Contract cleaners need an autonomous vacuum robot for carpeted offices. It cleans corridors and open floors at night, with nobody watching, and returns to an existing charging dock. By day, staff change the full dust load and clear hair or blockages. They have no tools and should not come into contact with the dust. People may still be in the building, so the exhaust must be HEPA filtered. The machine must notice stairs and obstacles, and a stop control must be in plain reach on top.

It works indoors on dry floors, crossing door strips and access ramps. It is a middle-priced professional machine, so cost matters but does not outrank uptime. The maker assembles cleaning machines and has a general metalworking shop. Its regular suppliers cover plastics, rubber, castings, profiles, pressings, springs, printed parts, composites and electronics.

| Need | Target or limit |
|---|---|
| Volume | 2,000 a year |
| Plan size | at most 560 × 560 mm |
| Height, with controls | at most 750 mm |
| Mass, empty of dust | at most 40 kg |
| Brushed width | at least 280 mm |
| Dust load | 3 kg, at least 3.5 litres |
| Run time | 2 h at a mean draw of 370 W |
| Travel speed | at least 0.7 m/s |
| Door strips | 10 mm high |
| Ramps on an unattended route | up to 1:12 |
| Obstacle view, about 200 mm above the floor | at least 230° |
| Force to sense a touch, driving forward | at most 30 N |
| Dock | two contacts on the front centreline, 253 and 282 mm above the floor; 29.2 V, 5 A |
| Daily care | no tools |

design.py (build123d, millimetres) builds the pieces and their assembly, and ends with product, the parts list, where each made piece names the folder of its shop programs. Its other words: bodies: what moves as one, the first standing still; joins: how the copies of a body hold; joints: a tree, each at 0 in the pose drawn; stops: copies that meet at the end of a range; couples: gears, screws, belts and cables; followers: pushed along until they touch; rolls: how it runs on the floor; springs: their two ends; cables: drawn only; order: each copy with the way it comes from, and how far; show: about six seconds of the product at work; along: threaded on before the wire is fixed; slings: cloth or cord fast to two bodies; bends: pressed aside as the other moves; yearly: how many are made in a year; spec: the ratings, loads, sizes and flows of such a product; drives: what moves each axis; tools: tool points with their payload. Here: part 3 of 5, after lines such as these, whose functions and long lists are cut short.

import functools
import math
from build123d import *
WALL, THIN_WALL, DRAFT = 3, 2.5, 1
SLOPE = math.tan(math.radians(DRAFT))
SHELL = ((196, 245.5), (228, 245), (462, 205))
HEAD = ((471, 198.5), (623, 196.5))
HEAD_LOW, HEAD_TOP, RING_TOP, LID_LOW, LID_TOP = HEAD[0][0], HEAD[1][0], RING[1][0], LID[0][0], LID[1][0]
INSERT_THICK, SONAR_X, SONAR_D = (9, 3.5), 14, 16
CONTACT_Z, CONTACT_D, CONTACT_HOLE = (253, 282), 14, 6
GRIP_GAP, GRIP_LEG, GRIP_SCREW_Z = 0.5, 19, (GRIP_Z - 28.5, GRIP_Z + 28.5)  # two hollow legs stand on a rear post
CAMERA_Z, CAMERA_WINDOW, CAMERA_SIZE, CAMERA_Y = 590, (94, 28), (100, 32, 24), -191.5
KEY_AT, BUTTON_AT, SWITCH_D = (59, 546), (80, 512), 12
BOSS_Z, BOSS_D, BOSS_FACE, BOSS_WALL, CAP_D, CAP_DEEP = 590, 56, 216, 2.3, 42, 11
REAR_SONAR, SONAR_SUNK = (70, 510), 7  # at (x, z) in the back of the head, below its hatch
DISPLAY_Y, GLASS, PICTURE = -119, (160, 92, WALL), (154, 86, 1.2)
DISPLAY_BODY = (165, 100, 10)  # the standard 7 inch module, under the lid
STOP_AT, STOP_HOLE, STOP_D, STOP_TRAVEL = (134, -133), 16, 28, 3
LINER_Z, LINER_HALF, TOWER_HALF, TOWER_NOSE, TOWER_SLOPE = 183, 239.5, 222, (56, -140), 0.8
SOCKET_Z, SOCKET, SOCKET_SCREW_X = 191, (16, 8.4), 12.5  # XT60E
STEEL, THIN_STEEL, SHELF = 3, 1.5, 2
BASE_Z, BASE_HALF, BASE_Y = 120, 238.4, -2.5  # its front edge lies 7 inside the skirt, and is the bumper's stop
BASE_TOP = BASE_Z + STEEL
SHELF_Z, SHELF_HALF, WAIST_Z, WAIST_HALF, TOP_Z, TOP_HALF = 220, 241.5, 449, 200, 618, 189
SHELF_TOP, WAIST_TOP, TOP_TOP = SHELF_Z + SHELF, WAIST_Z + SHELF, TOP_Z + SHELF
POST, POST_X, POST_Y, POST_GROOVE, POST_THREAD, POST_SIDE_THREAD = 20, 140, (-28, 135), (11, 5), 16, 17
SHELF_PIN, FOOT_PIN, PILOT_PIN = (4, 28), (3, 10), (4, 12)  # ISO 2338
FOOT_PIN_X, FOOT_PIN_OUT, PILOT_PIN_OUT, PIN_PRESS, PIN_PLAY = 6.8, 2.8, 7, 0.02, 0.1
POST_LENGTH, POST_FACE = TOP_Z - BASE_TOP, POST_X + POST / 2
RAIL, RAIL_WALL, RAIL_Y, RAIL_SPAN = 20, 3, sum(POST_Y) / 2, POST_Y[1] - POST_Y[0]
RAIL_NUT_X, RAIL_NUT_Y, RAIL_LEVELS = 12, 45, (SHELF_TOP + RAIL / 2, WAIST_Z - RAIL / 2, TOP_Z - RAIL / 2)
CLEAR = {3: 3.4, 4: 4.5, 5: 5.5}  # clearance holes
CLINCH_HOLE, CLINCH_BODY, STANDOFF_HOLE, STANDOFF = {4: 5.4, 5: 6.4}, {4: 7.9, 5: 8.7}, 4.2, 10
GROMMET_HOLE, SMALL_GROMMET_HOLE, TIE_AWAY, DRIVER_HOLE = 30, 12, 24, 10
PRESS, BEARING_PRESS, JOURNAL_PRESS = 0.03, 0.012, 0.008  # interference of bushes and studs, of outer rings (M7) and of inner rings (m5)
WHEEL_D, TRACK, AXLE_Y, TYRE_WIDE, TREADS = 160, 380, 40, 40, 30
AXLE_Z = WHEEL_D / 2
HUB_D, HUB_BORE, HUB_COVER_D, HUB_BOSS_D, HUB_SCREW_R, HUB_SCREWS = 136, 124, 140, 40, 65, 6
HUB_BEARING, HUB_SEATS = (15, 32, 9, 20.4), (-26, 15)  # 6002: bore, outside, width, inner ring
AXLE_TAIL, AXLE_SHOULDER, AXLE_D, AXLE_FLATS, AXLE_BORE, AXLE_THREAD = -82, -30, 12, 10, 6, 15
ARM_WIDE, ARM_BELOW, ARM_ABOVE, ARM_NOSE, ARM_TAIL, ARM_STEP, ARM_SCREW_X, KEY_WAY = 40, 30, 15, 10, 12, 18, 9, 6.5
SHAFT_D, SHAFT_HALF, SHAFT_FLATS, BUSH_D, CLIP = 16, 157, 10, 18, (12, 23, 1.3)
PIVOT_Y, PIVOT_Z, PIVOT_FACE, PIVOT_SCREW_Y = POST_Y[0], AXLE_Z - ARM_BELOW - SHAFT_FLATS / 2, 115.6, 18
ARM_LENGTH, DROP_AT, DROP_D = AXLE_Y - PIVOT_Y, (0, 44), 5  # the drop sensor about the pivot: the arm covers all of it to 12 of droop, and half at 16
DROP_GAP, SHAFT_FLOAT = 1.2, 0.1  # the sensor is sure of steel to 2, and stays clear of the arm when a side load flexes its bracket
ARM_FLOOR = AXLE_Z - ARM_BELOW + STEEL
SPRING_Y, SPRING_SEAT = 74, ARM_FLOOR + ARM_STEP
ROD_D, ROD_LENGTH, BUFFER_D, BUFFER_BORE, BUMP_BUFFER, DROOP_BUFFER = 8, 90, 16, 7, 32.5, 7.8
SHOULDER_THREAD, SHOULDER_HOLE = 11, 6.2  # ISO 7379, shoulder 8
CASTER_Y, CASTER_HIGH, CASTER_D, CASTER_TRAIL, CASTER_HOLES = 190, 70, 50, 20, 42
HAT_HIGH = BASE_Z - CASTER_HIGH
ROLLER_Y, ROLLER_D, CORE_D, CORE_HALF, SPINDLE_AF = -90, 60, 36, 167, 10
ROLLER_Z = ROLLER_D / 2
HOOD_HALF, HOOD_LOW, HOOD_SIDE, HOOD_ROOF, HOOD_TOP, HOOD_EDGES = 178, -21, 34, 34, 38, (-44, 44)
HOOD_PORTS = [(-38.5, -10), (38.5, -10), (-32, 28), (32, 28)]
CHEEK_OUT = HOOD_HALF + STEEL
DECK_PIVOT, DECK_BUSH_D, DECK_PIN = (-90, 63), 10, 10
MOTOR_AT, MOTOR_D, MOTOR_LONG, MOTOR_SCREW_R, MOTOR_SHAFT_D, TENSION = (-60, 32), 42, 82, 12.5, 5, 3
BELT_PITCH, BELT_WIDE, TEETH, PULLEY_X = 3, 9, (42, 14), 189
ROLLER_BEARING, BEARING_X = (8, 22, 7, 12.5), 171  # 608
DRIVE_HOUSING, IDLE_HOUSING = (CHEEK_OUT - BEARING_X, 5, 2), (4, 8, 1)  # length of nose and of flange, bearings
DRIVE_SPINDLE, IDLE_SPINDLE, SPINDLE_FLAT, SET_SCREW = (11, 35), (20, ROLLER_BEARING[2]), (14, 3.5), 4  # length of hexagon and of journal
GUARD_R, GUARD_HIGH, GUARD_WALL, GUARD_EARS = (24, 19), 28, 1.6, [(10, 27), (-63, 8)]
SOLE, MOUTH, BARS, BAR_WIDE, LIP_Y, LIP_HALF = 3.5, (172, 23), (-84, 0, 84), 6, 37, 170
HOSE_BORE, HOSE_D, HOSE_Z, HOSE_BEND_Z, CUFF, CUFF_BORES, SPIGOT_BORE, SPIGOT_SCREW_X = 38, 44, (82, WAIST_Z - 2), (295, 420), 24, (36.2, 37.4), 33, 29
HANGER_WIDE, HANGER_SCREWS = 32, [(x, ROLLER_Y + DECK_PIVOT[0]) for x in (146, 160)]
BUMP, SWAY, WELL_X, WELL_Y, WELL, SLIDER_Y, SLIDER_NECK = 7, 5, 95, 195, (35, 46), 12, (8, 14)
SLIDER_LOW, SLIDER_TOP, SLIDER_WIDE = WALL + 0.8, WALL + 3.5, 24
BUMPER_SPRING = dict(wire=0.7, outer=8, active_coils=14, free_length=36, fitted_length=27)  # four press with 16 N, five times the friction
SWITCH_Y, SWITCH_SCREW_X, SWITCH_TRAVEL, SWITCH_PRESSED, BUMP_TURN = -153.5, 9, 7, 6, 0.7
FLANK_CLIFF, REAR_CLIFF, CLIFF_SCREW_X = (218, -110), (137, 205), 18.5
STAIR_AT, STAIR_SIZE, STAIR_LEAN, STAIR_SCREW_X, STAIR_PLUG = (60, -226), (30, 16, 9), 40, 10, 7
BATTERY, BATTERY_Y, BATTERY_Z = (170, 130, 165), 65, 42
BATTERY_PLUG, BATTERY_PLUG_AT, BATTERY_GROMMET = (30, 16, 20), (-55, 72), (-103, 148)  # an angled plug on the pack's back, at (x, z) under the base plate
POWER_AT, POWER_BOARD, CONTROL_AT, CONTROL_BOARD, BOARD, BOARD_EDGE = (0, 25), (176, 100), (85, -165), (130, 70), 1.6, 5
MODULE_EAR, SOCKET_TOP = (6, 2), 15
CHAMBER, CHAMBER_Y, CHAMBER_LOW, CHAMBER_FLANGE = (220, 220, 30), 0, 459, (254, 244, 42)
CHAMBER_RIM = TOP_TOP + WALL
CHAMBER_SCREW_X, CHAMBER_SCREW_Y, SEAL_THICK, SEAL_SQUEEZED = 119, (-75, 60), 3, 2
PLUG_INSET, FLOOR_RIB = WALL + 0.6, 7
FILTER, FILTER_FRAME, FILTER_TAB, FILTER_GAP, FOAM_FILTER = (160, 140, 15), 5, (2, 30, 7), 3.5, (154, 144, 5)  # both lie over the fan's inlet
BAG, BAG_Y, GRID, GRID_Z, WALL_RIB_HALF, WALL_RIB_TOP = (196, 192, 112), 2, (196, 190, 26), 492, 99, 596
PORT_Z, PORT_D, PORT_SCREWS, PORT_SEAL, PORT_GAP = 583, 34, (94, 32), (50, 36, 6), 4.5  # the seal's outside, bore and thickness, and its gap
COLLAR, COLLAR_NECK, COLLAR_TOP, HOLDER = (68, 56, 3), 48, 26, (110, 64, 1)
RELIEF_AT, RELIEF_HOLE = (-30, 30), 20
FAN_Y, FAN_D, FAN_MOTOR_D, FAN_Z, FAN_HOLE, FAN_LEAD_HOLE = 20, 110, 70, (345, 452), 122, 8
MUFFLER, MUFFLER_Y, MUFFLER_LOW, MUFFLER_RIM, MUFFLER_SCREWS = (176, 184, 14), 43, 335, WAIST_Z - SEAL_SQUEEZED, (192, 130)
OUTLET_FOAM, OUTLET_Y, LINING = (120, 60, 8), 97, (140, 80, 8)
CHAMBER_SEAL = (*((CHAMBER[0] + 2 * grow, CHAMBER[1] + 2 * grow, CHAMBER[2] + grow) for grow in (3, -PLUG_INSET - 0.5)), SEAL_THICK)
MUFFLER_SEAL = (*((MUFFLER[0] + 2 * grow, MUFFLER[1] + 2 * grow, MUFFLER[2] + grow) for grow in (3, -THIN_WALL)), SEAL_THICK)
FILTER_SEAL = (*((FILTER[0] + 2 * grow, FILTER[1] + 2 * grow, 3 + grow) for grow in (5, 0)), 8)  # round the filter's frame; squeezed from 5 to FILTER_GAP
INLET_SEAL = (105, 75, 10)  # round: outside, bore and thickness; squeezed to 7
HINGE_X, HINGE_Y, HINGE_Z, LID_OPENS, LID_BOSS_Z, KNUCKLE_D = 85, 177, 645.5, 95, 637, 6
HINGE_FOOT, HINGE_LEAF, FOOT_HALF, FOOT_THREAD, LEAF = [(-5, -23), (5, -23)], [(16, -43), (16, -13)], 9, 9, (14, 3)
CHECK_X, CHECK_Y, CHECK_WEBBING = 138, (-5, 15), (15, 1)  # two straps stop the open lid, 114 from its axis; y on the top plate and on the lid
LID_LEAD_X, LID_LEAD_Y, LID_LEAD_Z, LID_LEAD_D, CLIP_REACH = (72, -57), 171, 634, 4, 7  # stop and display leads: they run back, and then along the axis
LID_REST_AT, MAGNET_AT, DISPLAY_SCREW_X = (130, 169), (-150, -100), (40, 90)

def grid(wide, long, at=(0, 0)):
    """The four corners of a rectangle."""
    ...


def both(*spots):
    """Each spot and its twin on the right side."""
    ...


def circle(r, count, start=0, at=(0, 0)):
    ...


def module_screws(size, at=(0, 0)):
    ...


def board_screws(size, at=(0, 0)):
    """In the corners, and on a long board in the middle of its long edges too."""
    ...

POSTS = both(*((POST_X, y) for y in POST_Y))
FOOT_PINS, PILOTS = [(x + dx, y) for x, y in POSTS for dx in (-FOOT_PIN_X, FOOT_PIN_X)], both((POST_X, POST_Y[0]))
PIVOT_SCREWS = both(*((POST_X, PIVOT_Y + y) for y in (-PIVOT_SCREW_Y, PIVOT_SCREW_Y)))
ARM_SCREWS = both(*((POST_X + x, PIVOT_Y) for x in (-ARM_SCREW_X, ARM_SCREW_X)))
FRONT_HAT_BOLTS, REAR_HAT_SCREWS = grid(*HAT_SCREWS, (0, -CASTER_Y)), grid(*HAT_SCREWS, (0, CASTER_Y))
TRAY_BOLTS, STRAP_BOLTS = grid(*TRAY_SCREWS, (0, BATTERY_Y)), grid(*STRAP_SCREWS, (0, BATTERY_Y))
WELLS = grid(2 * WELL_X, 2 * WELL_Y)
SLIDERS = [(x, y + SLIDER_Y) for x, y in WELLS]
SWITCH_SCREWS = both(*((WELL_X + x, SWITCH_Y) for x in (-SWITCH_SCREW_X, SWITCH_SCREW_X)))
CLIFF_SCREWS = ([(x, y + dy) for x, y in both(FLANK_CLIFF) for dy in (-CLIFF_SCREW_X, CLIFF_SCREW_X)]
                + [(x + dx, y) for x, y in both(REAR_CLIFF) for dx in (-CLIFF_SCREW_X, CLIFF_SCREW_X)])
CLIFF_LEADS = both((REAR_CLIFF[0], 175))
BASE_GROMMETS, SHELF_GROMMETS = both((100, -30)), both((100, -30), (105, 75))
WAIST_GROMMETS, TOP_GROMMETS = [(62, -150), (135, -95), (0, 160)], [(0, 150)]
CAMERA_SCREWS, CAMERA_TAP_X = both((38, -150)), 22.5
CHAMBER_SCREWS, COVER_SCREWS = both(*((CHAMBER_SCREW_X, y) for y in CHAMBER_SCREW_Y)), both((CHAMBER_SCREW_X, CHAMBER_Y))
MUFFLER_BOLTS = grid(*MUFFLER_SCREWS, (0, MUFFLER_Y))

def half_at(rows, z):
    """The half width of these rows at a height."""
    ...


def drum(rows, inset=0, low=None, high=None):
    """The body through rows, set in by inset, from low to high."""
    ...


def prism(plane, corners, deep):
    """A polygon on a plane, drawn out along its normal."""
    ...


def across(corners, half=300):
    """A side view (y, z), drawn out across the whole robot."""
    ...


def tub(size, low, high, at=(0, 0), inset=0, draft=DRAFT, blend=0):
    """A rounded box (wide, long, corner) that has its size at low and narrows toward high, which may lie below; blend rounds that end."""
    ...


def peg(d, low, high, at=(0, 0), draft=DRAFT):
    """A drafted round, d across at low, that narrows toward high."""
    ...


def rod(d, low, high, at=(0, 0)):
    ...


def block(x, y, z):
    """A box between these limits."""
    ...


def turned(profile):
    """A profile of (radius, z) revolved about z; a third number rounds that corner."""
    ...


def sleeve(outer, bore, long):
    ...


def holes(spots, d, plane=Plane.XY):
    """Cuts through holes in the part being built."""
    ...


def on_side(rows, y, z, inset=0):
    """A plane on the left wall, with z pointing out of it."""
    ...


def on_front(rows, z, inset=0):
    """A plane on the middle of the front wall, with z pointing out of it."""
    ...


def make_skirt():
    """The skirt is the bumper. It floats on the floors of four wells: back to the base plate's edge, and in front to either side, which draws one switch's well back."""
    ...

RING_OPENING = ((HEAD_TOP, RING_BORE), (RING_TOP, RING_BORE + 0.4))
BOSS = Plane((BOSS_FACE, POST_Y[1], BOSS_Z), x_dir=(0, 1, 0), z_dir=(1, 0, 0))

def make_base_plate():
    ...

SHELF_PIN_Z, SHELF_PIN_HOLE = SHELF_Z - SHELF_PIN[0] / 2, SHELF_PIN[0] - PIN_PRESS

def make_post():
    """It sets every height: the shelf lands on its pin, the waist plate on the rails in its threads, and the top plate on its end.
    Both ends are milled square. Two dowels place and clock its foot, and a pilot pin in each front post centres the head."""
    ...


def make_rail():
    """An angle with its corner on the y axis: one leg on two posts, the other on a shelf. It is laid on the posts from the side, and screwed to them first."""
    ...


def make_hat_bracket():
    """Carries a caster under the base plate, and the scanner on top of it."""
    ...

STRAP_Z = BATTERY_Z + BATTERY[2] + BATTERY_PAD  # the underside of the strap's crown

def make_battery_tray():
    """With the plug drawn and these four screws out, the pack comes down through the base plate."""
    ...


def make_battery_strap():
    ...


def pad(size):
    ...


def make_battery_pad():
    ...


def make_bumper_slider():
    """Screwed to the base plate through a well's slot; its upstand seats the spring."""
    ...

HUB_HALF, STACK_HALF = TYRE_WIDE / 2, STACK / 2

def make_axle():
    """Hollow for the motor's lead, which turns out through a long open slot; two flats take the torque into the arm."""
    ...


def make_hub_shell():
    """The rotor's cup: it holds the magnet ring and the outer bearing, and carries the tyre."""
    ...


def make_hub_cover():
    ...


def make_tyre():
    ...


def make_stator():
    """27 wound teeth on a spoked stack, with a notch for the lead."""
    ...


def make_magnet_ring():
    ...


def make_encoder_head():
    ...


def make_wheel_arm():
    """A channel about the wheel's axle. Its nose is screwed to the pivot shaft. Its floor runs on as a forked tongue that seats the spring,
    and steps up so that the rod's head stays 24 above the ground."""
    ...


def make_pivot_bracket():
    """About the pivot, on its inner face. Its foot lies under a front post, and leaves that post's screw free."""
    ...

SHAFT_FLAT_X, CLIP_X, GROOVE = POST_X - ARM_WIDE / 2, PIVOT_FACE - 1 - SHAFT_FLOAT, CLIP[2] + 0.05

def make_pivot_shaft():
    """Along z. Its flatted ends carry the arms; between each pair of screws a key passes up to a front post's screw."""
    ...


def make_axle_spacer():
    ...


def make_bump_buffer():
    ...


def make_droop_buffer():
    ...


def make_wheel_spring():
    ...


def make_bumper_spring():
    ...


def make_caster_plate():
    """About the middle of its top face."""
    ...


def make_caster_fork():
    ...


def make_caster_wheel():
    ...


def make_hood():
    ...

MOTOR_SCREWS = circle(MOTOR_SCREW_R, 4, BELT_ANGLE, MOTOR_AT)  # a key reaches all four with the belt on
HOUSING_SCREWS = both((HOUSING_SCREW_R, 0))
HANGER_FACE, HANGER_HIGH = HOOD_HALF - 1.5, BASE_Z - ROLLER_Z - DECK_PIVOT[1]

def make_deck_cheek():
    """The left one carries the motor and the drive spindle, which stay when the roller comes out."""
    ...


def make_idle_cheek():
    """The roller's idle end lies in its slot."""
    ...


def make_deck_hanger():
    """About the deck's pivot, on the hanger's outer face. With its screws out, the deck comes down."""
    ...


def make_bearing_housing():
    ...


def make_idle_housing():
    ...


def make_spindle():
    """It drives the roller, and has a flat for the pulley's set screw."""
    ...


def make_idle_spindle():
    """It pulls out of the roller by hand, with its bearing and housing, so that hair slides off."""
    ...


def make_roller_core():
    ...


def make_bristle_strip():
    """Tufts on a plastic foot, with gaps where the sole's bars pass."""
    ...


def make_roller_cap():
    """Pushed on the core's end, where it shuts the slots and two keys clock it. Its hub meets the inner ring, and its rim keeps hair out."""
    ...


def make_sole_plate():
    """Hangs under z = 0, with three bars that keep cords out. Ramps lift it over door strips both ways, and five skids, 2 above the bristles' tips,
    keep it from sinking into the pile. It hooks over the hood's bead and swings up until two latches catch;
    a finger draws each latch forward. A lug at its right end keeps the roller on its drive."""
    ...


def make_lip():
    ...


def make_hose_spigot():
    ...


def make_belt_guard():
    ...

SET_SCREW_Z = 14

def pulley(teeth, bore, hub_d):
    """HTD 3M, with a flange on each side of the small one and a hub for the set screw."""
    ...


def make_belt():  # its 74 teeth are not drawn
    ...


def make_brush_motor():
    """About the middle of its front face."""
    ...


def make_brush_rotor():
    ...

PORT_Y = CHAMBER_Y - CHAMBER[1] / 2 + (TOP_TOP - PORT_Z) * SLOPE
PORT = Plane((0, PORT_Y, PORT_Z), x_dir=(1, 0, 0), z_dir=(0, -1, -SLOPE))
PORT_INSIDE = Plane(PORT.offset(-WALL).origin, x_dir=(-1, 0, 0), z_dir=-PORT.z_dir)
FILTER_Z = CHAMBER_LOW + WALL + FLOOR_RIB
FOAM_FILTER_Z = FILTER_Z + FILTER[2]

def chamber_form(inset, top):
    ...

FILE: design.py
def port_holes():
    """The inlet and the holes for its screws, along the mould's slide."""
    spots = [(x, (PORT.location * Pos(x, y)).position.Z, CLEAR[4]) for x, y in grid(*PORT_SCREWS)] + [(0, PORT_Z, PORT_D)]
    return [Plane.XZ * rod(d, -PORT_Y - WALL - 1, -PORT_Y + 80, (x, z)) for x, z, d in spots]


def wall_ribs(half, top, thick, side_y, rear_x, front_x):
    """Ribs from the floor up to top, that stand in from the walls to this half width."""
    floor, long = CHAMBER_LOW + WALL - 1, CHAMBER[0] / 2 + 2 - half
    ribs = [tub((long, thick, 0.5), floor, top, spot, draft=0.5) for spot in both(*((half + long / 2, CHAMBER_Y + y) for y in side_y))]
    spots = [(x, CHAMBER_Y + way * (half + long / 2)) for way, row in ((1, rear_x), (-1, front_x)) for x in row]
    ribs += [tub((thick, long, 0.5), floor, top, spot, draft=0.5) for spot in both(*spots)]
    return [rib & chamber_form(WALL / 2, TOP_TOP) for rib in ribs]


def make_dust_chamber():
    with BuildPart() as part:
        add(chamber_form(0, TOP_TOP + 1))
        add(tub(CHAMBER_FLANGE, CHAMBER_RIM, TOP_TOP, (0, CHAMBER_Y)))
        add(chamber_form(WALL, CHAMBER_RIM + 1), mode=Mode.SUBTRACT)
        add(port_holes(), mode=Mode.SUBTRACT)
        add(wall_ribs(WALL_RIB_HALF, WALL_RIB_TOP, 3.6, (-60, -22, 32, 62), (22, 62), (68,)))  # air runs down between these, behind the bag
        add(wall_ribs(WALL_RIB_HALF - 10, GRID_Z, 2.4, (-60, 62), (), (68,)))  # the grid lies on these
        grow, floor, top = FILTER_GAP + THIN_WALL, CHAMBER_LOW + WALL, FOAM_FILTER_Z + 3  # a fence round the filters, in which the seal slides
        fence = (FILTER[0] + 2 * grow, FILTER[1] + 2 * grow, 3 + grow)
        add(tub(fence, floor - 1, top, (0, FAN_Y)) - tub(fence, top, floor - 1, (0, FAN_Y), THIN_WALL - 0.2))
        for y in (-60, -24, 0, 24, 60):  # ribs brace the floor against the suction, and hold the filter off the grille
            add(tub((CHAMBER[0], 1.8, 0.5), floor - 1, FILTER_Z, (0, FAN_Y + y)) & chamber_form(WALL / 2, TOP_TOP))
        with BuildSketch(Plane((0, FAN_Y, CHAMBER_LOW))):  # grille over the fan
            for y in range(-30, 31, 12):
                with Locations((0, y)):
                    SlotOverall(2 * math.sqrt(41 ** 2 - y * y), 8)
        extrude(amount=WALL, mode=Mode.SUBTRACT)
        holes(CHAMBER_SCREWS + COVER_SCREWS, CLEAR[4])
    return part.part


def seal(size, window, thick):
    with BuildPart() as part:
        with BuildSketch():
            RectangleRounded(*size)
            RectangleRounded(*window, mode=Mode.SUBTRACT)
        extrude(amount=thick)
    return part.part


def make_chamber_seal():
    return seal(*CHAMBER_SEAL)


def make_muffler_seal():
    return seal(*MUFFLER_SEAL)


def make_filter_seal():
    return seal(*FILTER_SEAL)


def make_inlet_seal():
    return sleeve(*INLET_SEAL)


def make_chamber_cover():
    """Its underside is z = 0; the pads under its ears limit the seal's squeeze."""
    ears = both((CHAMBER_SCREW_X, 0))
    with BuildPart() as part:
        add(tub((CHAMBER[0] + 7, CHAMBER[1] + 7, CHAMBER[2] + 3.5), 0, THIN_WALL))
        add(tub((2 * CHAMBER_SCREW_X + 16, 30, 10), 0, THIN_WALL))
        add([peg(9, 0, -SEAL_SQUEEZED, ear) for ear in ears])
        add(tub(CHAMBER, 0, -14, inset=PLUG_INSET) - tub(CHAMBER, -14, 0, inset=PLUG_INSET + 1.6))
        for k in (-60, 0, 60):
            add([tub((CHAMBER[0] - 9.5, 1.6, 0.5), 0, -12, (0, k)), tub((1.6, CHAMBER[1] - 9.5, 0.5), 0, -12, (k, 0))])
        add(tub((70, 2, 0.5), THIN_WALL, THIN_WALL + 9, (0, 60)))  # finger grip
        holes(ears, CLEAR[4])
        holes([RELIEF_AT], RELIEF_HOLE)
    return part.part


def make_relief_valve():
    """Snaps into the cover, and lets cooling air in when the bag or the hose is shut."""
    r = RELIEF_HOLE / 2
    return turned([(0, -12), (r - 1, -12), (r + 0.5, -THIN_WALL - 1), (r + 0.5, -THIN_WALL - 0.1), (r - 0.1, -THIN_WALL - 0.1), (r - 0.1, 0), (r + 3, 0), (r + 3, 2), (r - 3, 2), (r - 3, 0), (0, 0)])


def make_bag_grid():
    """Holds the bag 5 above the foam filter."""
    with BuildPart() as part:
        with BuildSketch():
            RectangleRounded(*GRID)
            with GridLocations(88, 21, 2, 8):
                SlotOverall(78, 15, mode=Mode.SUBTRACT)
        extrude(amount=SHELF)
    return part.part


BAG_LOW = GRID_Z + SHELF


def make_dust_bag():
    """4.1 litres. Its collar, with a foam ring, is at the top of its front, and the tab that lifts it out draws a shutter over the hole."""
    (wide, long, high), (card, tall, thick) = BAG, COLLAR
    size, front = (wide, long, 26), BAG_Y - long / 2 - PORT_Y - WALL
    with BuildPart() as part:
        add(tub(size, BAG_LOW, BAG_LOW + high, (0, BAG_Y), draft=0))
        add([PORT_INSIDE * block((-card / 2, card / 2), (COLLAR_TOP - tall, COLLAR_TOP), (PORT_GAP, PORT_GAP + thick)), PORT_INSIDE * rod(PORT_SEAL[0], 0, PORT_GAP)])
        add(PORT_INSIDE * (rod(COLLAR_NECK, PORT_GAP, front + 1) & block((-30, 30), (-30, BAG_LOW + high - PORT_Z - 1), (0, 30))))
        add(PORT_INSIDE * (block((-20, 20), (COLLAR_TOP - 1, COLLAR_TOP), (PORT_GAP, 60)) - Plane.ZX * rod(24, 0, 30, (42, 0))))
        add([tub(size, BAG_LOW + 1.5, BAG_LOW + high - 1.5, (0, BAG_Y), 1.5, 0), PORT_INSIDE * rod(PORT_D, 0, front + 3)], mode=Mode.SUBTRACT)
    return part.part


def make_foam_filter():
    return pad(FOAM_FILTER)


def make_outlet_foam():
    return pad(OUTLET_FOAM)


def make_lining():
    return pad(LINING)


FAN_NECK = FAN_Z[1] - 34


def make_fan():
    """The housing of a through-flow blower: in at the top, out through windows in the motor's can."""
    (low, top), r, can = FAN_Z, FAN_D / 2, FAN_MOTOR_D / 2
    with BuildPart() as part:
        add(turned([(0, low), (can, low), (can, FAN_NECK - 6), (r, FAN_NECK), (r, top), (20, top), (20, top - 1.5), (r - 1.5, top - 1.5), (r - 1.5, FAN_NECK + 1),
                    (can - 1.5, FAN_NECK - 5), (can - 1.5, low + 16), (0, low + 16)]))
        add(rod(50, low + 15, FAN_NECK - 2))
        add([rod(24.6, low + 19.9, FAN_NECK - 11.9), rod(8.06, low + 8, FAN_NECK)], mode=Mode.SUBTRACT)
        with Locations((0, 0, low + 34)), PolarLocations(can, 4, start_angle=45):
            Box(14, 24, 24, mode=Mode.SUBTRACT)
    return part.part


def make_fan_rotor():
    low, top = FAN_Z
    with BuildPart() as part:
        add([rod(8, low + 9, top - 10), rod(24, low + 20, FAN_NECK - 12)])
    return part.part


def make_impeller():
    top = FAN_Z[1]
    with BuildPart() as part:
        add([rod(14, top - 24, top - 11), rod(FAN_D - 14, top - 18, top - 16)])
        holes([(0, 0)], 8 - PRESS)
        with BuildSketch(Plane.XY.offset(top - 16)):
            with PolarLocations(31, 9):
                Rectangle(32, 1.2, rotation=40)
        extrude(amount=11)
        add(sleeve(FAN_D - 14, 40, 1.5).moved(Pos(0, 0, top - 5)))
    return part.part


def make_fan_gasket():
    """A collar on the fan's top edge, at z = 0. The waist plate's hole squeezes it by a fifth, so that it keeps the exhaust in the muffler."""
    r, out = FAN_D / 2 - 0.5, FAN_HOLE / 2
    return turned([(r, -12), (out - 1, -12), (out + 1, -5), (out + 1, 0), (out, 2), (r - 1.5, 2), (r - 1.5, 0), (r, 0)])


FAN_CUP_R, MUFFLER_FLOOR = FAN_MOTOR_D / 2 + 4, MUFFLER_LOW + THIN_WALL


def make_fan_cup():
    r, floor = FAN_MOTOR_D / 2, FAN_Z[0] - MUFFLER_FLOOR
    return turned([(r - 12, 0), (FAN_CUP_R, 0), (FAN_CUP_R, floor + 10), (r + 0.6, floor + 10), (r, floor + 8), (r, floor), (r - 12, floor)])


FAN_LEAD = (-62, -22)


def muffler_form(inset, top):
    grow = (top - MUFFLER_RIM) * SLOPE
    return tub((MUFFLER[0] + 2 * grow, MUFFLER[1] + 2 * grow, MUFFLER[2] + grow), top, MUFFLER_LOW + inset, (0, MUFFLER_Y), inset, blend=4 - inset)


def make_muffler():
    with BuildPart() as part:
        add(muffler_form(0, MUFFLER_RIM - 1))
        add(tub((MUFFLER_SCREWS[0] + 16, MUFFLER[1] + 10, 16), MUFFLER_RIM, MUFFLER_RIM - THIN_WALL, (0, MUFFLER_Y)))
        add([peg(9, MUFFLER_RIM, WAIST_Z, spot) for spot in MUFFLER_BOLTS])  # pads limit the seal's squeeze
        add(muffler_form(THIN_WALL, WAIST_Z), mode=Mode.SUBTRACT)
        add(peg(2 * FAN_CUP_R + 4.4, MUFFLER_FLOOR - 1, MUFFLER_FLOOR + 8, (0, FAN_Y)) - peg(2 * FAN_CUP_R + 0.4, MUFFLER_FLOOR + 8, MUFFLER_FLOOR - 1, (0, FAN_Y)))
        with BuildSketch(Plane((0, OUTLET_Y, MUFFLER_LOW))):  # the air, already clean, leaves through open-cell foam
            with GridLocations(28, 0, 4, 1):
                RectangleRounded(24, OUTLET_FOAM[1] - 12, 3)
        extrude(amount=THIN_WALL, mode=Mode.SUBTRACT)
        holes(MUFFLER_BOLTS, CLEAR[4])
        add(rod(FAN_LEAD_HOLE, MUFFLER_LOW, MUFFLER_FLOOR, FAN_LEAD), mode=Mode.SUBTRACT)
    return part.part

def make_exhaust_filter():  # half of the pleats are drawn
    """All air passes it before the brushless fan: 1500 cm2 of pleats, which run across the floor's ribs. It lifts out by two tabs."""
    (wide, long, high), pitch, span = FILTER, 3.5, FILTER[1] - 2 * FILTER_FRAME
    count = int((wide - 2 * FILTER_FRAME) / pitch)
    with BuildPart() as part:
        with BuildSketch():
            RectangleRounded(*FILTER_SEAL[1])
        extrude(amount=high)
        with Locations([(x, 0, high) for x, _ in both(((wide - FILTER_TAB[0]) / 2, 0))]):
            Box(*FILTER_TAB, align=(Align.CENTER, Align.CENTER, Align.MIN))
        for k in range(count):
            x, (mouth, tip) = (k - (count - 1) / 2) * pitch, ((0, high - 1), (high, 1))[k % 2]
            add(prism(Plane.XZ.offset(-span / 2), [(x - 1.7, mouth), (x + 1.7, mouth), (x, tip)], span), mode=Mode.SUBTRACT)
    return part.part


# ---------------------------------------------------------------- electrics

def board(size):
    with BuildPart() as part:
        with BuildSketch():
            Rectangle(*size)
        extrude(amount=BOARD)
        holes(board_screws(size), 3.2)
    return part.part


def make_power_board():
    return board(POWER_BOARD)


def make_control_board():
    return board(CONTROL_BOARD)


def module_sockets(size):
    count = min(max(size[0] // 18, 3), 6)
    return [((k - (count - 1) / 2) * size[0] / count, 7 - size[1] / 2) for k in range(count)]


def module(size):
    """A finned case with two ears, and a row of sockets on a ledge at its front."""
    wide, long, high = size
    with BuildPart() as part:
        add(block((-wide / 2, wide / 2), (-long / 2, long / 2), (0, SOCKET_TOP - 5)))
        add(block((-wide / 2, wide / 2), (15 - long / 2, long / 2), (0, high)))
        with Locations((0, 0, high)), GridLocations(8, 0, wide // 8 - 1, 1):
            Box(5, long, 14, mode=Mode.SUBTRACT)
        add([block((x - 6.5, x + 6.5), (y - 4.5, y + 4.5), (0, SOCKET_TOP)) for x, y in module_sockets(size)])
        with BuildSketch():
            SlotCenterPoint((0, 0), module_screws(size)[0], 2 * MODULE_EAR[0])
        extrude(amount=MODULE_EAR[1])
        holes(module_screws(size), CLEAR[4])
    return part.part


def make_battery():
    """Its plug is in reach from below while the pack is still screwed in."""
    with BuildPart() as part:
        with BuildSketch():
            RectangleRounded(*BATTERY[:2], 6)
        extrude(amount=BATTERY[2])
        chamfer(part.edges().group_by(Axis.Z)[0] + part.edges().group_by(Axis.Z)[-1], 2)
        with Locations((BATTERY_PLUG_AT[0], BATTERY[1] / 2, BATTERY_PLUG_AT[1] - BATTERY_Z)):
            Box(*BATTERY_PLUG, align=(Align.CENTER, Align.MIN, Align.CENTER))
    return part.part


def make_scanner():
    with BuildPart() as part:
        add(pad((54, 54, 3)))
        add(turned([(0, 3), (25, 3), (25, 20), (23, 22), (22, 39), (20, 41), (0, 41)]))
        holes(grid(CASTER_HOLES, CASTER_HOLES), CLEAR[4])
    return part.part


def make_camera():
    """About the middle of its front; two lenses and a projector."""
    with BuildPart() as part:
        with BuildSketch():
            SlotOverall(*CAMERA_SIZE[:2])
        extrude(amount=-CAMERA_SIZE[2])
        add([rod(d, -1, 0, (x, 0)) for x, d in ((-30, 11), (0, 8), (30, 11))], mode=Mode.SUBTRACT)
        add([rod(3, -CAMERA_SIZE[2], 6 - CAMERA_SIZE[2], spot) for spot in both((CAMERA_TAP_X, 0))], mode=Mode.SUBTRACT)
    return part.part


DISPLAY_DEEP = GLASS[2] + DISPLAY_BODY[2]


def make_display():
    """About the middle of its glass, which fills the lid's window from below."""
    with BuildPart() as part:
        with BuildSketch():
            RectangleRounded(*GLASS[:2], 1.5)
        extrude(amount=-GLASS[2])
        with BuildSketch(Plane.XY.offset(-GLASS[2])):
            RectangleRounded(*DISPLAY_BODY[:2], 1)
        extrude(amount=-DISPLAY_BODY[2])
        add(make_display_panel(), mode=Mode.SUBTRACT)
        add([rod(3, -DISPLAY_DEEP, 5.5 - DISPLAY_DEEP, spot) for spot in both((DISPLAY_SCREW_X[0], 0))], mode=Mode.SUBTRACT)
    return part.part


def make_display_panel():
    return block((-PICTURE[0] / 2, PICTURE[0] / 2), (-PICTURE[1] / 2, PICTURE[1] / 2), (-PICTURE[2], 0))


def make_stop_switch():
    """For a 16 mm panel hole, with two contacts that break."""
    return turned([(0, -34), (7, -34), (7, -16), (STOP_HOLE / 2, -16), (STOP_HOLE / 2, 0), (10, 0), (10, 4), (4.05, 4), (4.05, -9), (0, -9)])


def make_stop_mushroom():
    r = STOP_D / 2
    return turned([(0, STOP_TRAVEL - 9), (4, STOP_TRAVEL - 9), (4, 4 + STOP_TRAVEL + 0.5), (r - 2, 4 + STOP_TRAVEL + 0.5), (r, 9), (r, 16), (r - 2, 17.5), (r - 7, 18.3), (0, 18.5)])


def panel_switch(keyed):
    """For a 12 mm panel hole."""
    with BuildPart() as part:
        add(turned([(0, -22), (5, -22), (5, -12), (SWITCH_D / 2, -12), (SWITCH_D / 2, 0), (7.5, 0), (7, 1.5), (5, 1.5), (5, 0.8), (4.5, 0.8), (4.5, 1.5), (0, 1.5)]))
        if keyed:
            add(block((-1, 1), (-3.5, 3.5), (-8, 2)), mode=Mode.SUBTRACT)
    return part.part


def make_speaker():
    with BuildPart() as part:
        add(tub((42, 30, 3), 0, -5, draft=0))
        add(rod(20, -13, -5))
        add(tub((37, 25, 6), 0, -3, draft=40), mode=Mode.SUBTRACT)
    return part.part


def make_light_strip():
    with BuildPart() as part:
        add(drum(RING_OPENING, -WALL - 0.1 - 1.6, HEAD_TOP + 2, HEAD_TOP + 10))
        add(drum(RING_OPENING, -WALL - 0.1, HEAD_TOP, HEAD_TOP + 12), mode=Mode.SUBTRACT)
    return part.part


def make_sonar():
    return turned([(0, -5), (4, -5), (4, 0.3), (SONAR_D / 2, 0.3), (SONAR_D / 2, 5.4), (SONAR_D / 2 - 0.6, 6), (0, 6)])


def make_cliff_sensor():
    """Hangs under z = 0 and looks down."""
    with BuildPart() as part:
        with BuildSketch():
            SlotOverall(2 * CLIFF_SCREW_X + 7.5, 7.5)
        extrude(amount=-1.5)
        add(block((-14.5, 14.5), (-6.5, 6.5), (-13, 0)))
        add([rod(7, -13, -12, spot) for spot in both((9, 0))], mode=Mode.SUBTRACT)
        holes(both((CLIFF_SCREW_X, 0)), 3.2)
    return part.part


def make_stair_sensor():
    """Hangs under z = 0, above the scanner's plane, and looks forward and down; its socket stands up through the shelf."""
    (wide, long, high), bevel = STAIR_SIZE, 7
    side = [(-long / 2, 0), (long / 2, 0), (long / 2, -high), (bevel - long / 2, -high), (-long / 2, bevel * math.tan(math.radians(STAIR_LEAN)) - high)]
    with BuildPart() as part:
        add([across(side, wide / 2), rod(STAIR_PLUG, 0, 6)])
        add([rod(3, -5.5, 0, spot) for spot in both((STAIR_SCREW_X, 0))], mode=Mode.SUBTRACT)
    return part.part


DROP_LONG = 30


def make_drop_sensor():
    """Its face is z = 0."""
    return turned([(0, 0), (DROP_D / 2, 0), (DROP_D / 2, DROP_LONG - 5), (2, DROP_LONG - 5), (2, DROP_LONG), (0, DROP_LONG)])


SWITCH_PIN_Y = -WELL_Y + WELL[1] / 2 + THIN_WALL + BUMP - SWITCH_PRESSED - SWITCH_Y  # the skirt meets it after 0.9, and trips it after 1.4


def make_bumper_switch():
    with BuildPart() as part:
        add(block((-14, 14), (-7, 10), (0, 10)))
        add([Plane.XZ * rod(4.06, -SWITCH_TRAVEL - 0.5, 7, (0, 5)), Plane.XZ * rod(6.4, 4.2 - SWITCH_TRAVEL, 5, (0, 5))], mode=Mode.SUBTRACT)
        holes(both((SWITCH_SCREW_X, 0)), 3.2)
    return part.part


def make_switch_pin():
    with BuildPart() as part:
        add([Plane.XZ * rod(4, 0, -SWITCH_PIN_Y, (0, 5)), Plane.XZ * rod(6, 4.2, 5, (0, 5))])
    return part.part


def make_reed_switch():
    return pad((26, 12, 6))


def make_charge_socket():
    """An XT60 panel socket; its flange lies on z = 0."""
    x, y = (side / 2 - 0.2 for side in SOCKET)
    with BuildPart() as part:
        add([block((-x, x), (-y, y), (-10, 18)), block((-17, 17), (-5.3, 5.3), (0, 2.5))])
        add([rod(3.5, 10, 18, spot) for spot in both((3.6, 0))], mode=Mode.SUBTRACT)
        holes(both((SOCKET_SCREW_X, 0)), 3.2)
    return part.part


def make_cable_lug():
    with BuildPart() as part:
        add([rod(10, 0, 0.8), block((0, 10), (-2, 2), (0, 0.8)), block((9, 17), (-2, 2), (-3.2, 0.7))])
        holes([(0, 0)], 5.3)
    return part.part


def make_hinge_foot():
    """The fixed half of a friction hinge, about its axis; its neck leaves room for the lid's rim."""
    floor, half = TOP_TOP - HINGE_Z, FOOT_HALF
    side = [(-31, floor), (-11, floor), (-11, -12), (-7, -5), (0, -2.5), (-2.5, 1), (-12, -1), (-18, floor + 10), (-31, floor + 10)]
    with BuildPart() as part:
        add(prism(Plane.YZ.offset(-half), side, 2 * half))
        add([Plane.YZ * rod(KNUCKLE_D, -half, half), Plane.YZ * rod(4, half, half + LEAF[0] + 0.2), Plane.YZ * rod(5, half + LEAF[0] + 0.2, half + LEAF[0] + 1)])
        add([rod(4, floor, floor + FOOT_THREAD, spot) for spot in HINGE_FOOT], mode=Mode.SUBTRACT)
    return part.part


def make_hinge_leaf():
    top, across_x = LID_BOSS_Z - HINGE_Z, (FOOT_HALF + 0.1, FOOT_HALF + 0.1 + LEAF[0])
    with BuildPart() as part:
        add([Plane.YZ * rod(KNUCKLE_D, *across_x), block(across_x, (-48, 0), (top - LEAF[1], top)), block(across_x, (-LEAF[1], 0), (top, 0))])
        holes([(0, 0)], 4, Plane.YZ)
        holes(HINGE_LEAF, CLEAR[3])
    return part.part


CHECK_RISE = LID_BOSS_Z - TOP_TOP
CHECK_ENDS = [Vector(0, y - HINGE_Y, z - HINGE_Z) for y, z in zip(CHECK_Y, (TOP_TOP, LID_BOSS_Z))]
CHECK_LONG = round((CHECK_ENDS[1].rotate(Axis.X, -LID_OPENS) - CHECK_ENDS[0]).length)


def make_check_strap():
    """About its screw in the top plate, as it lies folded under the shut lid."""
    (wide, thick), apart, r, end = CHECK_WEBBING, CHECK_Y[1] - CHECK_Y[0], (CHECK_RISE - CHECK_WEBBING[1]) / 2, 9
    fold, low, top = (CHECK_LONG + apart - math.pi * r) / 2, thick / 2, CHECK_RISE - thick / 2
    with BuildPart() as part:
        with BuildSketch(Plane.YZ):
            with BuildLine():
                Line((-end, low), (fold, low))
                ThreePointArc((fold, low), (fold + r, low + r), (fold, top))
                Line((fold, top), (apart - end, top))
            trace(line_width=thick)
        extrude(amount=wide / 2, both=True)
        for y, z in ((0, low), (apart, top)):
            with BuildSketch(Plane((0, y, z))):
                SlotCenterPoint((0, 5), (0, 0), CLEAR[4])
                with Locations((0, 10)):
                    Circle(4)
            extrude(amount=thick, both=True, mode=Mode.SUBTRACT)
    return part.part


CLIP_TAB = 2


def make_lead_clip():
    """A P-clip that hangs under z = 0, about its screw."""
    eye = (CLIP_REACH, LID_LEAD_Z - LID_BOSS_Z)
    with BuildPart() as part:
        with BuildSketch(Plane.XZ):
            with Locations((CLIP_REACH, 0)):
                Rectangle(CLIP_REACH + 4, CLIP_TAB, align=(Align.MAX, Align.MAX))
            with Locations(eye):
                Circle(LID_LEAD_D / 2 + 1)
                Circle(LID_LEAD_D / 2, mode=Mode.SUBTRACT)
        extrude(amount=4, both=True)
        holes([(0, 0)], 3.2)
    return part.part


# ---------------------------------------------------------------- standard parts

def socket_key(across_flats, low, high):
    return prism(Plane.XY.offset(low), circle(across_flats / math.sqrt(3), 6), high - low)


def shank(d, long):
    return [(0, -long), (0.38 * d, -long), (d / 2, 0.12 * d - long), (d / 2, 0)]


@functools.cache
def button_screw(d, long):
    """ISO 7380."""
    r, high = 0.95 * d, 0.55 * d
    with BuildPart() as part:
        add(turned([*shank(d, long), (r, 0), (r, 0.15 * high), (0.9 * r, 0.4 * high), (0.68 * r, 0.76 * high), (0.41 * r, high), (0, high)]))
        add(socket_key(0.62 * d, 0.4 * high, high), mode=Mode.SUBTRACT)
    return part.part


def cap_screw(d, long):
    """ISO 4762."""
    with BuildPart() as part:
        add(turned([*shank(d, long), (0.85 * d, 0), (0.85 * d, d), (0, d)]))
        add(socket_key(0.8 * d, d / 2, d), mode=Mode.SUBTRACT)
    return part.part


def sunk_screw(d, long):
    """ISO 10642."""
    with BuildPart() as part:
        add(turned([*shank(d, long)[:-1], (d / 2, -0.62 * d), (1.12 * d, 0), (0, 0)]))
        add(socket_key(0.66 * d, -0.4 * d, 0), mode=Mode.SUBTRACT)
    return part.part


def tapping_screw(d, long):
    r, high = 0.95 * d, 0.83 * d
    with BuildPart() as part:
        add(turned([(0, -long), (0.1 * d, -long), (d / 2, 0.8 * d - long), (d / 2, 0), (r, 0), (r, 0.58 * high), (0.66 * r, high), (0, high)]))
        add([block((-d / 2, d / 2), (-0.3, 0.3), (high / 2, high)), block((-0.3, 0.3), (-d / 2, d / 2), (high / 2, high))], mode=Mode.SUBTRACT)
    return part.part


def set_screw(d, long):
    """ISO 4026."""
    with BuildPart() as part:
        add(turned([*shank(d, long), (0, 0)]))
        add(socket_key(d / 2, -1.5, 0), mode=Mode.SUBTRACT)
    return part.part


def shoulder_screw(long):
    """ISO 7379, shoulder 8 and thread M6."""
    with BuildPart() as part:
        add(turned([*shank(6, long + SHOULDER_THREAD)[:-1], (3, -long), (3.98, -long), (3.98, 0), (6.5, 0), (6.5, 5.5), (0, 5.5)]))
        add(socket_key(4, 2, 5.5), mode=Mode.SUBTRACT)
    return part.part


def thumb_screw(long):
    """DIN 464, M4."""
    return turned([*shank(4, long), (4, 0), (4, 6), (8, 6), (8, 9.5), (0, 9.5)])


def dowel(d, long):
    """ISO 2338."""
    r, lead_in = d / 2, d / 10
    return turned([(0, 0), (r - lead_in, 0), (r, lead_in), (r, long - lead_in), (r - lead_in, long), (0, long)])


def nut(d, across_flats, high, collar=0):
    with BuildPart() as part:
        add(socket_key(across_flats, 0, high))
        if collar:
            add(rod(0.9 * across_flats, high, high + collar))
        holes([(0, 0)], d)
    return part.part


def clinch_nut(d=4):
    hole, body = CLINCH_HOLE[d] / 2, CLINCH_BODY[d] / 2
    return turned([(d / 2, -0.9), (hole, -0.9), (hole, 0), (body, 0), (body, 2), (d / 2, 2)])


def flanged_bush(bore, outer, flange, long, thick=1):
    """Its flange stands on z = 0."""
    return turned([(bore / 2, -long), (outer / 2, -long), (outer / 2, 0), (flange / 2, 0), (flange / 2, thick), (bore / 2, thick)])


def grommet(hole, plate):
    """Its flange stands on z = 0, and its barb snaps under the plate."""
    r = hole / 2
    return turned([(r - 1.5, -6), (r - 0.5, -6), (r + 0.5, -plate - 0.7), (r + 0.5, -plate - 0.15), (r - 0.1, -plate - 0.15), (r - 0.1, 0), (r + 2, 0), (r + 2, 1), (r - 1.5, 1)])


def lead_grommet():
    """Grips the fan's lead, and seals on both faces of the muffler's floor."""
    r, low, high = FAN_LEAD_HOLE / 2, -1.5, THIN_WALL + 1.5
    return turned([(2.5, low), (r + 1.5, low), (r + 1.5, 0), (r + 0.2, 0), (r + 0.2, THIN_WALL), (r + 0.7, THIN_WALL), (r - 0.3, high), (2.5, high)])


def e_clip():
    """DIN 6799."""
    groove, outer, thick = CLIP
    with BuildPart() as part:
        add(sleeve(outer, groove, thick))
        add(block((0, outer), (-0.42 * groove, 0.42 * groove), (0, thick)), mode=Mode.SUBTRACT)
    return part.part


def inner_ring(bearing):
    return sleeve(bearing[3], bearing[0], bearing[2])


def outer_ring(bearing):
    """With its seals, which lie back from the faces."""
    _, outside, wide, inner = bearing
    r, seal, lip = outside / 2, outside / 2 - 2, inner / 2 + 0.25
    return turned([(lip, 0.4), (seal, 0.4), (seal, 0), (r, 0), (r, wide), (seal, wide), (seal, wide - 0.4), (lip, wide - 0.4)])


# ---------------------------------------------------------------- places

FLIP, SIDES = Rot(180, 0, 0), (1, -1)


def on(spots, z, piece):
    """Copies standing at these spots."""
    return [Pos(x, y, z) * piece for x, y in spots]


def under(spots, z, piece):
    """Copies upside down at these spots."""
    return [Pos(x, y, z) * FLIP * piece for x, y in spots]


def at(places, piece):
    return [place * piece for place in places]


def outward(x, spots):
    """Places at (y, z) on the left side and then the right, with z pointing outward."""
    return [Pos(side * x, y, z) * Rot(0, side * 90, 0) for side in SIDES for y, z in spots]


def on_deck(spots):
    return [(ROLLER_Y + y, ROLLER_Z + z) for y, z in spots]


WHEELS = outward(TRACK / 2, [(AXLE_Y, AXLE_Z)])
HUB_BEARINGS = [wheel * Pos(0, 0, seat) for wheel in WHEELS for seat in HUB_SEATS]
ARMS, SPRINGS = both((POST_X, AXLE_Y)), both((POST_X, SPRING_Y))
PIVOT = Pos(0, PIVOT_Y, PIVOT_Z) * Plane.YZ.location
DROP = Pos(PIVOT_FACE, PIVOT_Y + DROP_AT[0], PIVOT_Z + DROP_AT[1]) * Rot(0, -90, 0)
DROP_FACE = PIVOT_FACE - SHAFT_FLAT_X + DROP_GAP
CASTERS = [(0, -CASTER_Y), (0, CASTER_Y)]
DECK = Pos(0, ROLLER_Y, ROLLER_Z)
ROLLER = DECK * Plane.YZ.location
DRIVE_END, IDLE_END = (ROLLER * Rot(0, turn, 0) * Pos(0, 0, BEARING_X) for turn in (0, 180))
ROLLER_BEARINGS = [DRIVE_END, DRIVE_END * Pos(0, 0, ROLLER_BEARING[2]), IDLE_END]
BRUSH_MOTOR = ROLLER * Pos(*MOTOR_AT, HOOD_HALF)
PULLEYS = [ROLLER * Pos(0, 0, PULLEY_X), ROLLER * Pos(*MOTOR_AT, PULLEY_X)]
DECK_AXIS = on_deck([DECK_PIVOT])[0]
RAILS = [Pos(POST_FACE, RAIL_Y, SHELF_TOP), Pos(-POST_FACE, RAIL_Y, SHELF_TOP) * Rot(0, 0, 180),
         *(place for z in (WAIST_Z, TOP_Z) for place in (Pos(POST_FACE, RAIL_Y, z) * FLIP, Pos(-POST_FACE, RAIL_Y, z) * Rot(0, 180, 0)))]
RAIL_SEATS = [place for z in RAIL_LEVELS for place in outward(POST_FACE + RAIL_WALL, [(y, z) for y in POST_Y])]
GRIP_SEATS = outward(POST_FACE + WALL, [(POST_Y[1], z) for z in GRIP_SCREW_Z])
BOSSES = [BOSS.location, Pos(0, 0, BOSS_Z) * Rot(0, 180, 0) * Pos(0, 0, -BOSS_Z) * BOSS.location]
CONTACTS = [on_front(SHELL, z).location for z in CONTACT_Z]
REAR_SONARS = [Pos(x, half_at(HEAD, z) - SONAR_SUNK, z) * Rot(-90, 0, 0) for x, z in both(REAR_SONAR)]
PANEL_SWITCHES = [on_side(HEAD, *spot).location for spot in (KEY_AT, BUTTON_AT)]
CAMERA_BACK = CAMERA_Y + CAMERA_SIZE[2]
LINING_Z = MUFFLER_LOW + 20 + LINING[1] / 2
LINING_X = MUFFLER[0] / 2 - THIN_WALL - (MUFFLER_RIM - LINING_Z) * SLOPE
LININGS = [Plane((side * LINING_X, MUFFLER_Y, LINING_Z), x_dir=(0, 1, 0), z_dir=(-side, 0, SLOPE)).location for side in SIDES]
SOCKET_PLACE = Pos(0, TOWER_HALF, SOCKET_Z) * Rot(-90, 0, 0)
SOCKET_SCREWS = [SOCKET_PLACE * Pos(*spot) for spot in both((SOCKET_SCREW_X, 0))]
CASTER_SCREWS, SCANNER_SCREWS = ([spot for caster in casters for spot in grid(CASTER_HOLES, CASTER_HOLES, caster)] for casters in (CASTERS, CASTERS[:1]))
STUD_NUT_Z = -WALL - 1
LUG_Z = STUD_NUT_Z - 2.5 - 0.8  # between two nuts, so that its contact does not depend on the plastic
BUMPER_SEATS = [(x, y - WELL[1] / 2, BASE_TOP + WALL + BUMPER_SPRING["outer"] / 2) for x, y in WELLS]
SWITCHES = both((WELL_X, SWITCH_Y))
COVER_Z, SCANNER_Z, BAR_Z = CHAMBER_RIM + SEAL_SQUEEZED, BASE_TOP + HAT_HIGH, LID_TOP - DISPLAY_DEEP - THIN_STEEL

if __name__ == "__main__":
    assembly = Compound(children=[
        Pos(0, 0, BASE_Z) * make_base_plate(),  # Base plate-1
        *at([Pos(x, y, BASE_TOP) * Rot(0, 0, 180 * (x < 0)) for x, y in POSTS], make_post()),  # Post
        *at([Pos(x - SHELF_PIN[1] / 2, y, SHELF_PIN_Z) * Rot(0, 90, 0) for x, y in POSTS], dowel(*SHELF_PIN)),  # Shelf pin
        *on(FOOT_PINS, BASE_TOP - FOOT_PIN_OUT, dowel(*FOOT_PIN)),  # Foot pin
        *under(PILOTS, TOP_Z + PILOT_PIN_OUT, dowel(*PILOT_PIN)),  # Pilot pin
        *under(POSTS, BASE_Z, button_screw(5, 16)),  # Post screw
        *under(CASTERS, BASE_Z, make_hat_bracket()) + on(CASTERS[:1], BASE_TOP, make_hat_bracket()),  # Hat bracket
        *on(CASTER_SCREWS, CASTER_HIGH + STEEL, clinch_nut()) + under(SCANNER_SCREWS, SCANNER_Z - STEEL, clinch_nut()),  # Hat nut
        *on(both(*HANGER_SCREWS), BASE_TOP, clinch_nut()) + under(SLIDERS + STRAP_BOLTS, BASE_Z, clinch_nut()),  # Base nut
        *on(TRAY_BOLTS, BASE_TOP, clinch_nut(5)),  # Tray nut
        *under(FRONT_HAT_BOLTS, BASE_Z - STEEL, button_screw(5, 16)),  # Through bolt
        *under(REAR_HAT_SCREWS, BASE_Z - STEEL, button_screw(5, 14)),  # Bracket screw
        *on(FRONT_HAT_BOLTS, BASE_TOP + STEEL, nut(5, 8, 4.7, 1.5)) + on(REAR_HAT_SCREWS, BASE_TOP, nut(5, 8, 4.7, 1.5)),  # Lock nut
        *on(CASTERS, CASTER_HIGH, make_caster_plate()),  # Caster plate
        *on(CASTERS, CASTER_HIGH, make_caster_fork()),  # Caster fork
        *at([Pos(x, y + CASTER_TRAIL, CASTER_D / 2) * Rot(0, 90, 0) for x, y in CASTERS], make_caster_wheel()),  # Caster wheel
        *under(CASTER_SCREWS, CASTER_HIGH - 2.5, button_screw(4, 8)),  # Caster screw
        *at([Pos(x, y, BASE_Z) * Rot(0, 0, turn) for spot, turn in ((FLANK_CLIFF, 90), (REAR_CLIFF, 0)) for x, y in both(spot)], make_cliff_sensor()),  # Cliff sensor
        *under(CLIFF_SCREWS, BASE_Z - 1.5, button_screw(3, 5)),  # Cliff screw
        *[copy for spots, z in ((SHELF_GROMMETS, SHELF_TOP), (WAIST_GROMMETS, WAIST_TOP), (TOP_GROMMETS, TOP_TOP)) for copy in on(spots, z, grommet(GROMMET_HOLE, SHELF))],  # Grommet
        *on(BASE_GROMMETS + [BATTERY_GROMMET], BASE_TOP, grommet(GROMMET_HOLE, STEEL)),  # Base grommet
        *on(CLIFF_LEADS, BASE_TOP, grommet(SMALL_GROMMET_HOLE, STEEL)),  # Small grommet

        *at([Pos(side * PIVOT_FACE, PIVOT_Y, PIVOT_Z) * Rot(0, 0, 90 - side * 90) for side in SIDES], make_pivot_bracket()),  # Pivot bracket
        *under(PIVOT_SCREWS, BASE_Z - STEEL, clinch_nut(5)),  # Pivot nut
        *on(PIVOT_SCREWS, BASE_TOP, button_screw(5, 10)),  # Pivot screw
        *on(ARMS, AXLE_Z, make_wheel_arm()),  # Wheel arm
        *on(ARM_SCREWS, ARM_FLOOR, clinch_nut(5)),  # Arm nut
        *under(ARM_SCREWS, PIVOT_Z - SHAFT_FLATS / 2, cap_screw(5, 16)),  # Arm screw
        *at([place * FLIP for place in outward(PIVOT_FACE, [(PIVOT_Y, PIVOT_Z)])], flanged_bush(SHAFT_D + 0.12, BUSH_D + PRESS, 24, 4)),  # Arm bush
        PIVOT * make_pivot_shaft(),  # Pivot shaft-1
        *at([PIVOT * Pos(0, 0, z) * Rot(0, 0, -90) for z in (CLIP_X - CLIP[2], -CLIP_X)], e_clip()),  # Pin clip
        DROP * Pos(0, 0, DROP_FACE) * make_drop_sensor(),  # Drop sensor-1
        DROP * nut(DROP_D, 8, 2.5),  # Drop nut-1
        *on(SPRINGS, SPRING_SEAT, make_wheel_spring()),  # Wheel spring
        *under(SPRINGS, BASE_Z - ROD_LENGTH, shoulder_screw(ROD_LENGTH)),  # Spring rod
        *on(SPRINGS, BASE_TOP, nut(6, 10, 5.2, 1.8)),  # Rod nut
        *on(SPRINGS, BASE_Z - BUMP_BUFFER, make_bump_buffer()),  # Bump buffer
        *on(SPRINGS, BASE_Z - ROD_LENGTH, make_droop_buffer()),  # Droop buffer
        *at(WHEELS, make_axle()),  # Axle
        *at([wheel * Pos(0, 0, AXLE_SHOULDER - ARM_WIDE + STEEL) for wheel in WHEELS], make_axle_spacer()),  # Axle spacer
        *at([wheel * Pos(0, 0, AXLE_SHOULDER - ARM_WIDE - z) for wheel in WHEELS for z in (6, 12)], nut(AXLE_D, 18, 6)),  # Axle nut
        *at(WHEELS, make_stator()),  # Wheel stator
        *at([wheel * Pos(0, 0, -STACK_HALF - 3.5 - BOARD) for wheel in WHEELS], make_encoder_head()),  # Encoder head
        *at([wheel * Pos(0, 0, -HUB_HALF) for wheel in WHEELS], sleeve(58, 46, 3.5)),  # Encoder ring
        *at(WHEELS, make_magnet_ring()),  # Wheel rotor
        *at(HUB_BEARINGS, inner_ring(HUB_BEARING)),  # Hub bearing inner
        *at(HUB_BEARINGS, outer_ring(HUB_BEARING)),  # Hub bearing outer
        *at(WHEELS, make_hub_shell()),  # Hub shell
        *at(WHEELS, make_hub_cover()),  # Hub cover
        *at([wheel * Pos(*spot, -HUB_HALF - WALL) * FLIP for wheel in WHEELS for spot in circle(HUB_SCREW_R, HUB_SCREWS)], button_screw(3, 8)),  # Hub screw
        *at(WHEELS, make_tyre()),  # Tyre

        *at([Pos(side * HANGER_FACE, *DECK_AXIS) * Rot(0, 0, 90 - side * 90) for side in SIDES], make_deck_hanger()),  # Deck hanger
        *under(both(*HANGER_SCREWS), BASE_Z - STEEL, button_screw(4, 8)),  # Hanger screw
        *at(outward(HANGER_FACE + DECK_PIN, [DECK_AXIS]), shoulder_screw(DECK_PIN)),  # Deck pin
        *at([place * FLIP for place in outward(HANGER_FACE - STEEL, [DECK_AXIS])], nut(6, 10, 5.2, 1.8)),  # Deck nut
        *at([place * FLIP for place in outward(HOOD_HALF, [DECK_AXIS])], flanged_bush(8.06, DECK_BUSH_D + PRESS, 15, 8)),  # Deck bush
        DECK * make_hood(),  # Hood-1
        ROLLER * Pos(0, 0, HOOD_HALF) * make_deck_cheek(),  # Deck cheek-1
        ROLLER * Pos(0, 0, -CHEEK_OUT) * make_idle_cheek(),  # Idle cheek-1
        *at(outward(CHEEK_OUT, on_deck(HOOD_PORTS)), button_screw(4, 12)),  # Cheek screw
        DRIVE_END * make_bearing_housing(),  # Bearing housing-1
        IDLE_END * make_idle_housing(),  # Idle housing-1
        *at([DRIVE_END * Pos(*spot, sum(DRIVE_HOUSING[:2])) for spot in HOUSING_SCREWS], button_screw(3, 8)),  # Housing screw
        *at(ROLLER_BEARINGS, inner_ring(ROLLER_BEARING)),  # Roller bearing inner
        *at(ROLLER_BEARINGS, outer_ring(ROLLER_BEARING)),  # Roller bearing outer
        DRIVE_END * make_spindle(),  # Spindle-1
        IDLE_END * make_idle_spindle(),  # Idle spindle-1
        ROLLER * make_roller_core(),  # Roller core-1
        *at([ROLLER * Rot(0, 0, turn) for turn in range(0, 360, 90)], make_bristle_strip()),  # Bristle strip
        *at([end * Pos(0, 0, CORE_HALF - BEARING_X) for end in (DRIVE_END, IDLE_END)], make_roller_cap()),  # Roller cap

        BRUSH_MOTOR * make_brush_motor(),  # Brush motor-1
        BRUSH_MOTOR * make_brush_rotor(),  # Brush rotor-1
        *at([ROLLER * Pos(*spot, CHEEK_OUT) for spot in MOTOR_SCREWS], button_screw(3, 8)),  # Motor screw
        PULLEYS[0] * pulley(TEETH[0], ROLLER_BEARING[0], 20),  # Roller pulley-1
        PULLEYS[1] * pulley(TEETH[1], MOTOR_SHAFT_D, 13),  # Motor pulley-1
        *at([place * Pos(0, flat + SET_SCREW, SET_SCREW_Z) * Rot(-90, 0, 0) for place, flat in zip(PULLEYS, (SPINDLE_FLAT[1], MOTOR_SHAFT_D / 2 - 0.5))], set_screw(3, SET_SCREW)),  # Set screw
        ROLLER * Pos(0, 0, PULLEY_X + 1) * make_belt(),  # Belt-1
        ROLLER * Pos(0, 0, CHEEK_OUT) * make_belt_guard(),  # Belt guard-1
        *at([ROLLER * Pos(*ear, CHEEK_OUT + 2) for ear in GUARD_EARS], button_screw(3, 5)),  # Guard screw
        DECK * Pos(0, 0, HOOD_LOW) * make_sole_plate(),  # Sole plate-1
        DECK * Pos(0, LIP_Y, HOOD_LOW) * make_lip(),  # Lip-1
        DECK * Pos(0, 0, HOOD_TOP) * make_hose_spigot(),  # Hose spigot-1
        *on(both((SPIGOT_SCREW_X, ROLLER_Y)), ROLLER_Z + HOOD_TOP + WALL, button_screw(3, 8)),  # Spigot screw

        Pos(0, BATTERY_Y, BASE_Z) * FLIP * make_battery_tray(),  # Battery tray-1
        Pos(0, BATTERY_Y, BATTERY_Z) * make_battery(),  # Battery-1
        *under(TRAY_BOLTS, BASE_Z - THIN_STEEL, button_screw(5, 8)),  # Tray screw
        Pos(0, BATTERY_Y, STRAP_Z) * FLIP * make_battery_pad(),  # Battery pad-1
        Pos(0, BATTERY_Y, BASE_TOP) * make_battery_strap(),  # Battery strap-1
        *on(STRAP_BOLTS, BASE_TOP + THIN_STEEL, button_screw(4, 8)),  # Strap screw
        Pos(0, -CASTER_Y, SCANNER_Z) * make_scanner(),  # Laser scanner-1
        *on(SCANNER_SCREWS, SCANNER_Z + 3, button_screw(4, 8)),  # Scanner screw
        *on(SWITCHES, BASE_TOP, make_bumper_switch()),  # Bumper switch
        *on(SWITCHES, BASE_TOP, make_switch_pin()),  # Switch pin
        *on(SWITCH_SCREWS, BASE_TOP + 10, button_screw(3, 14)),  # Switch screw
        Pos(0, 0, 0) * make_skirt(),  # Skirt-1
        *on(SLIDERS, BASE_TOP, make_bumper_slider()),  # Bumper slider
        *on(SLIDERS, BASE_TOP + SLIDER_TOP, button_screw(4, 12)),  # Slider screw
        *at([Pos(*seat) * Rot(-90, 0, 0) for seat in BUMPER_SEATS], make_bumper_spring()),  # Bumper spring

        *at(RAILS, make_rail()),  # Rail
        *at(RAIL_SEATS, button_screw(5, 12)),  # Rail screw
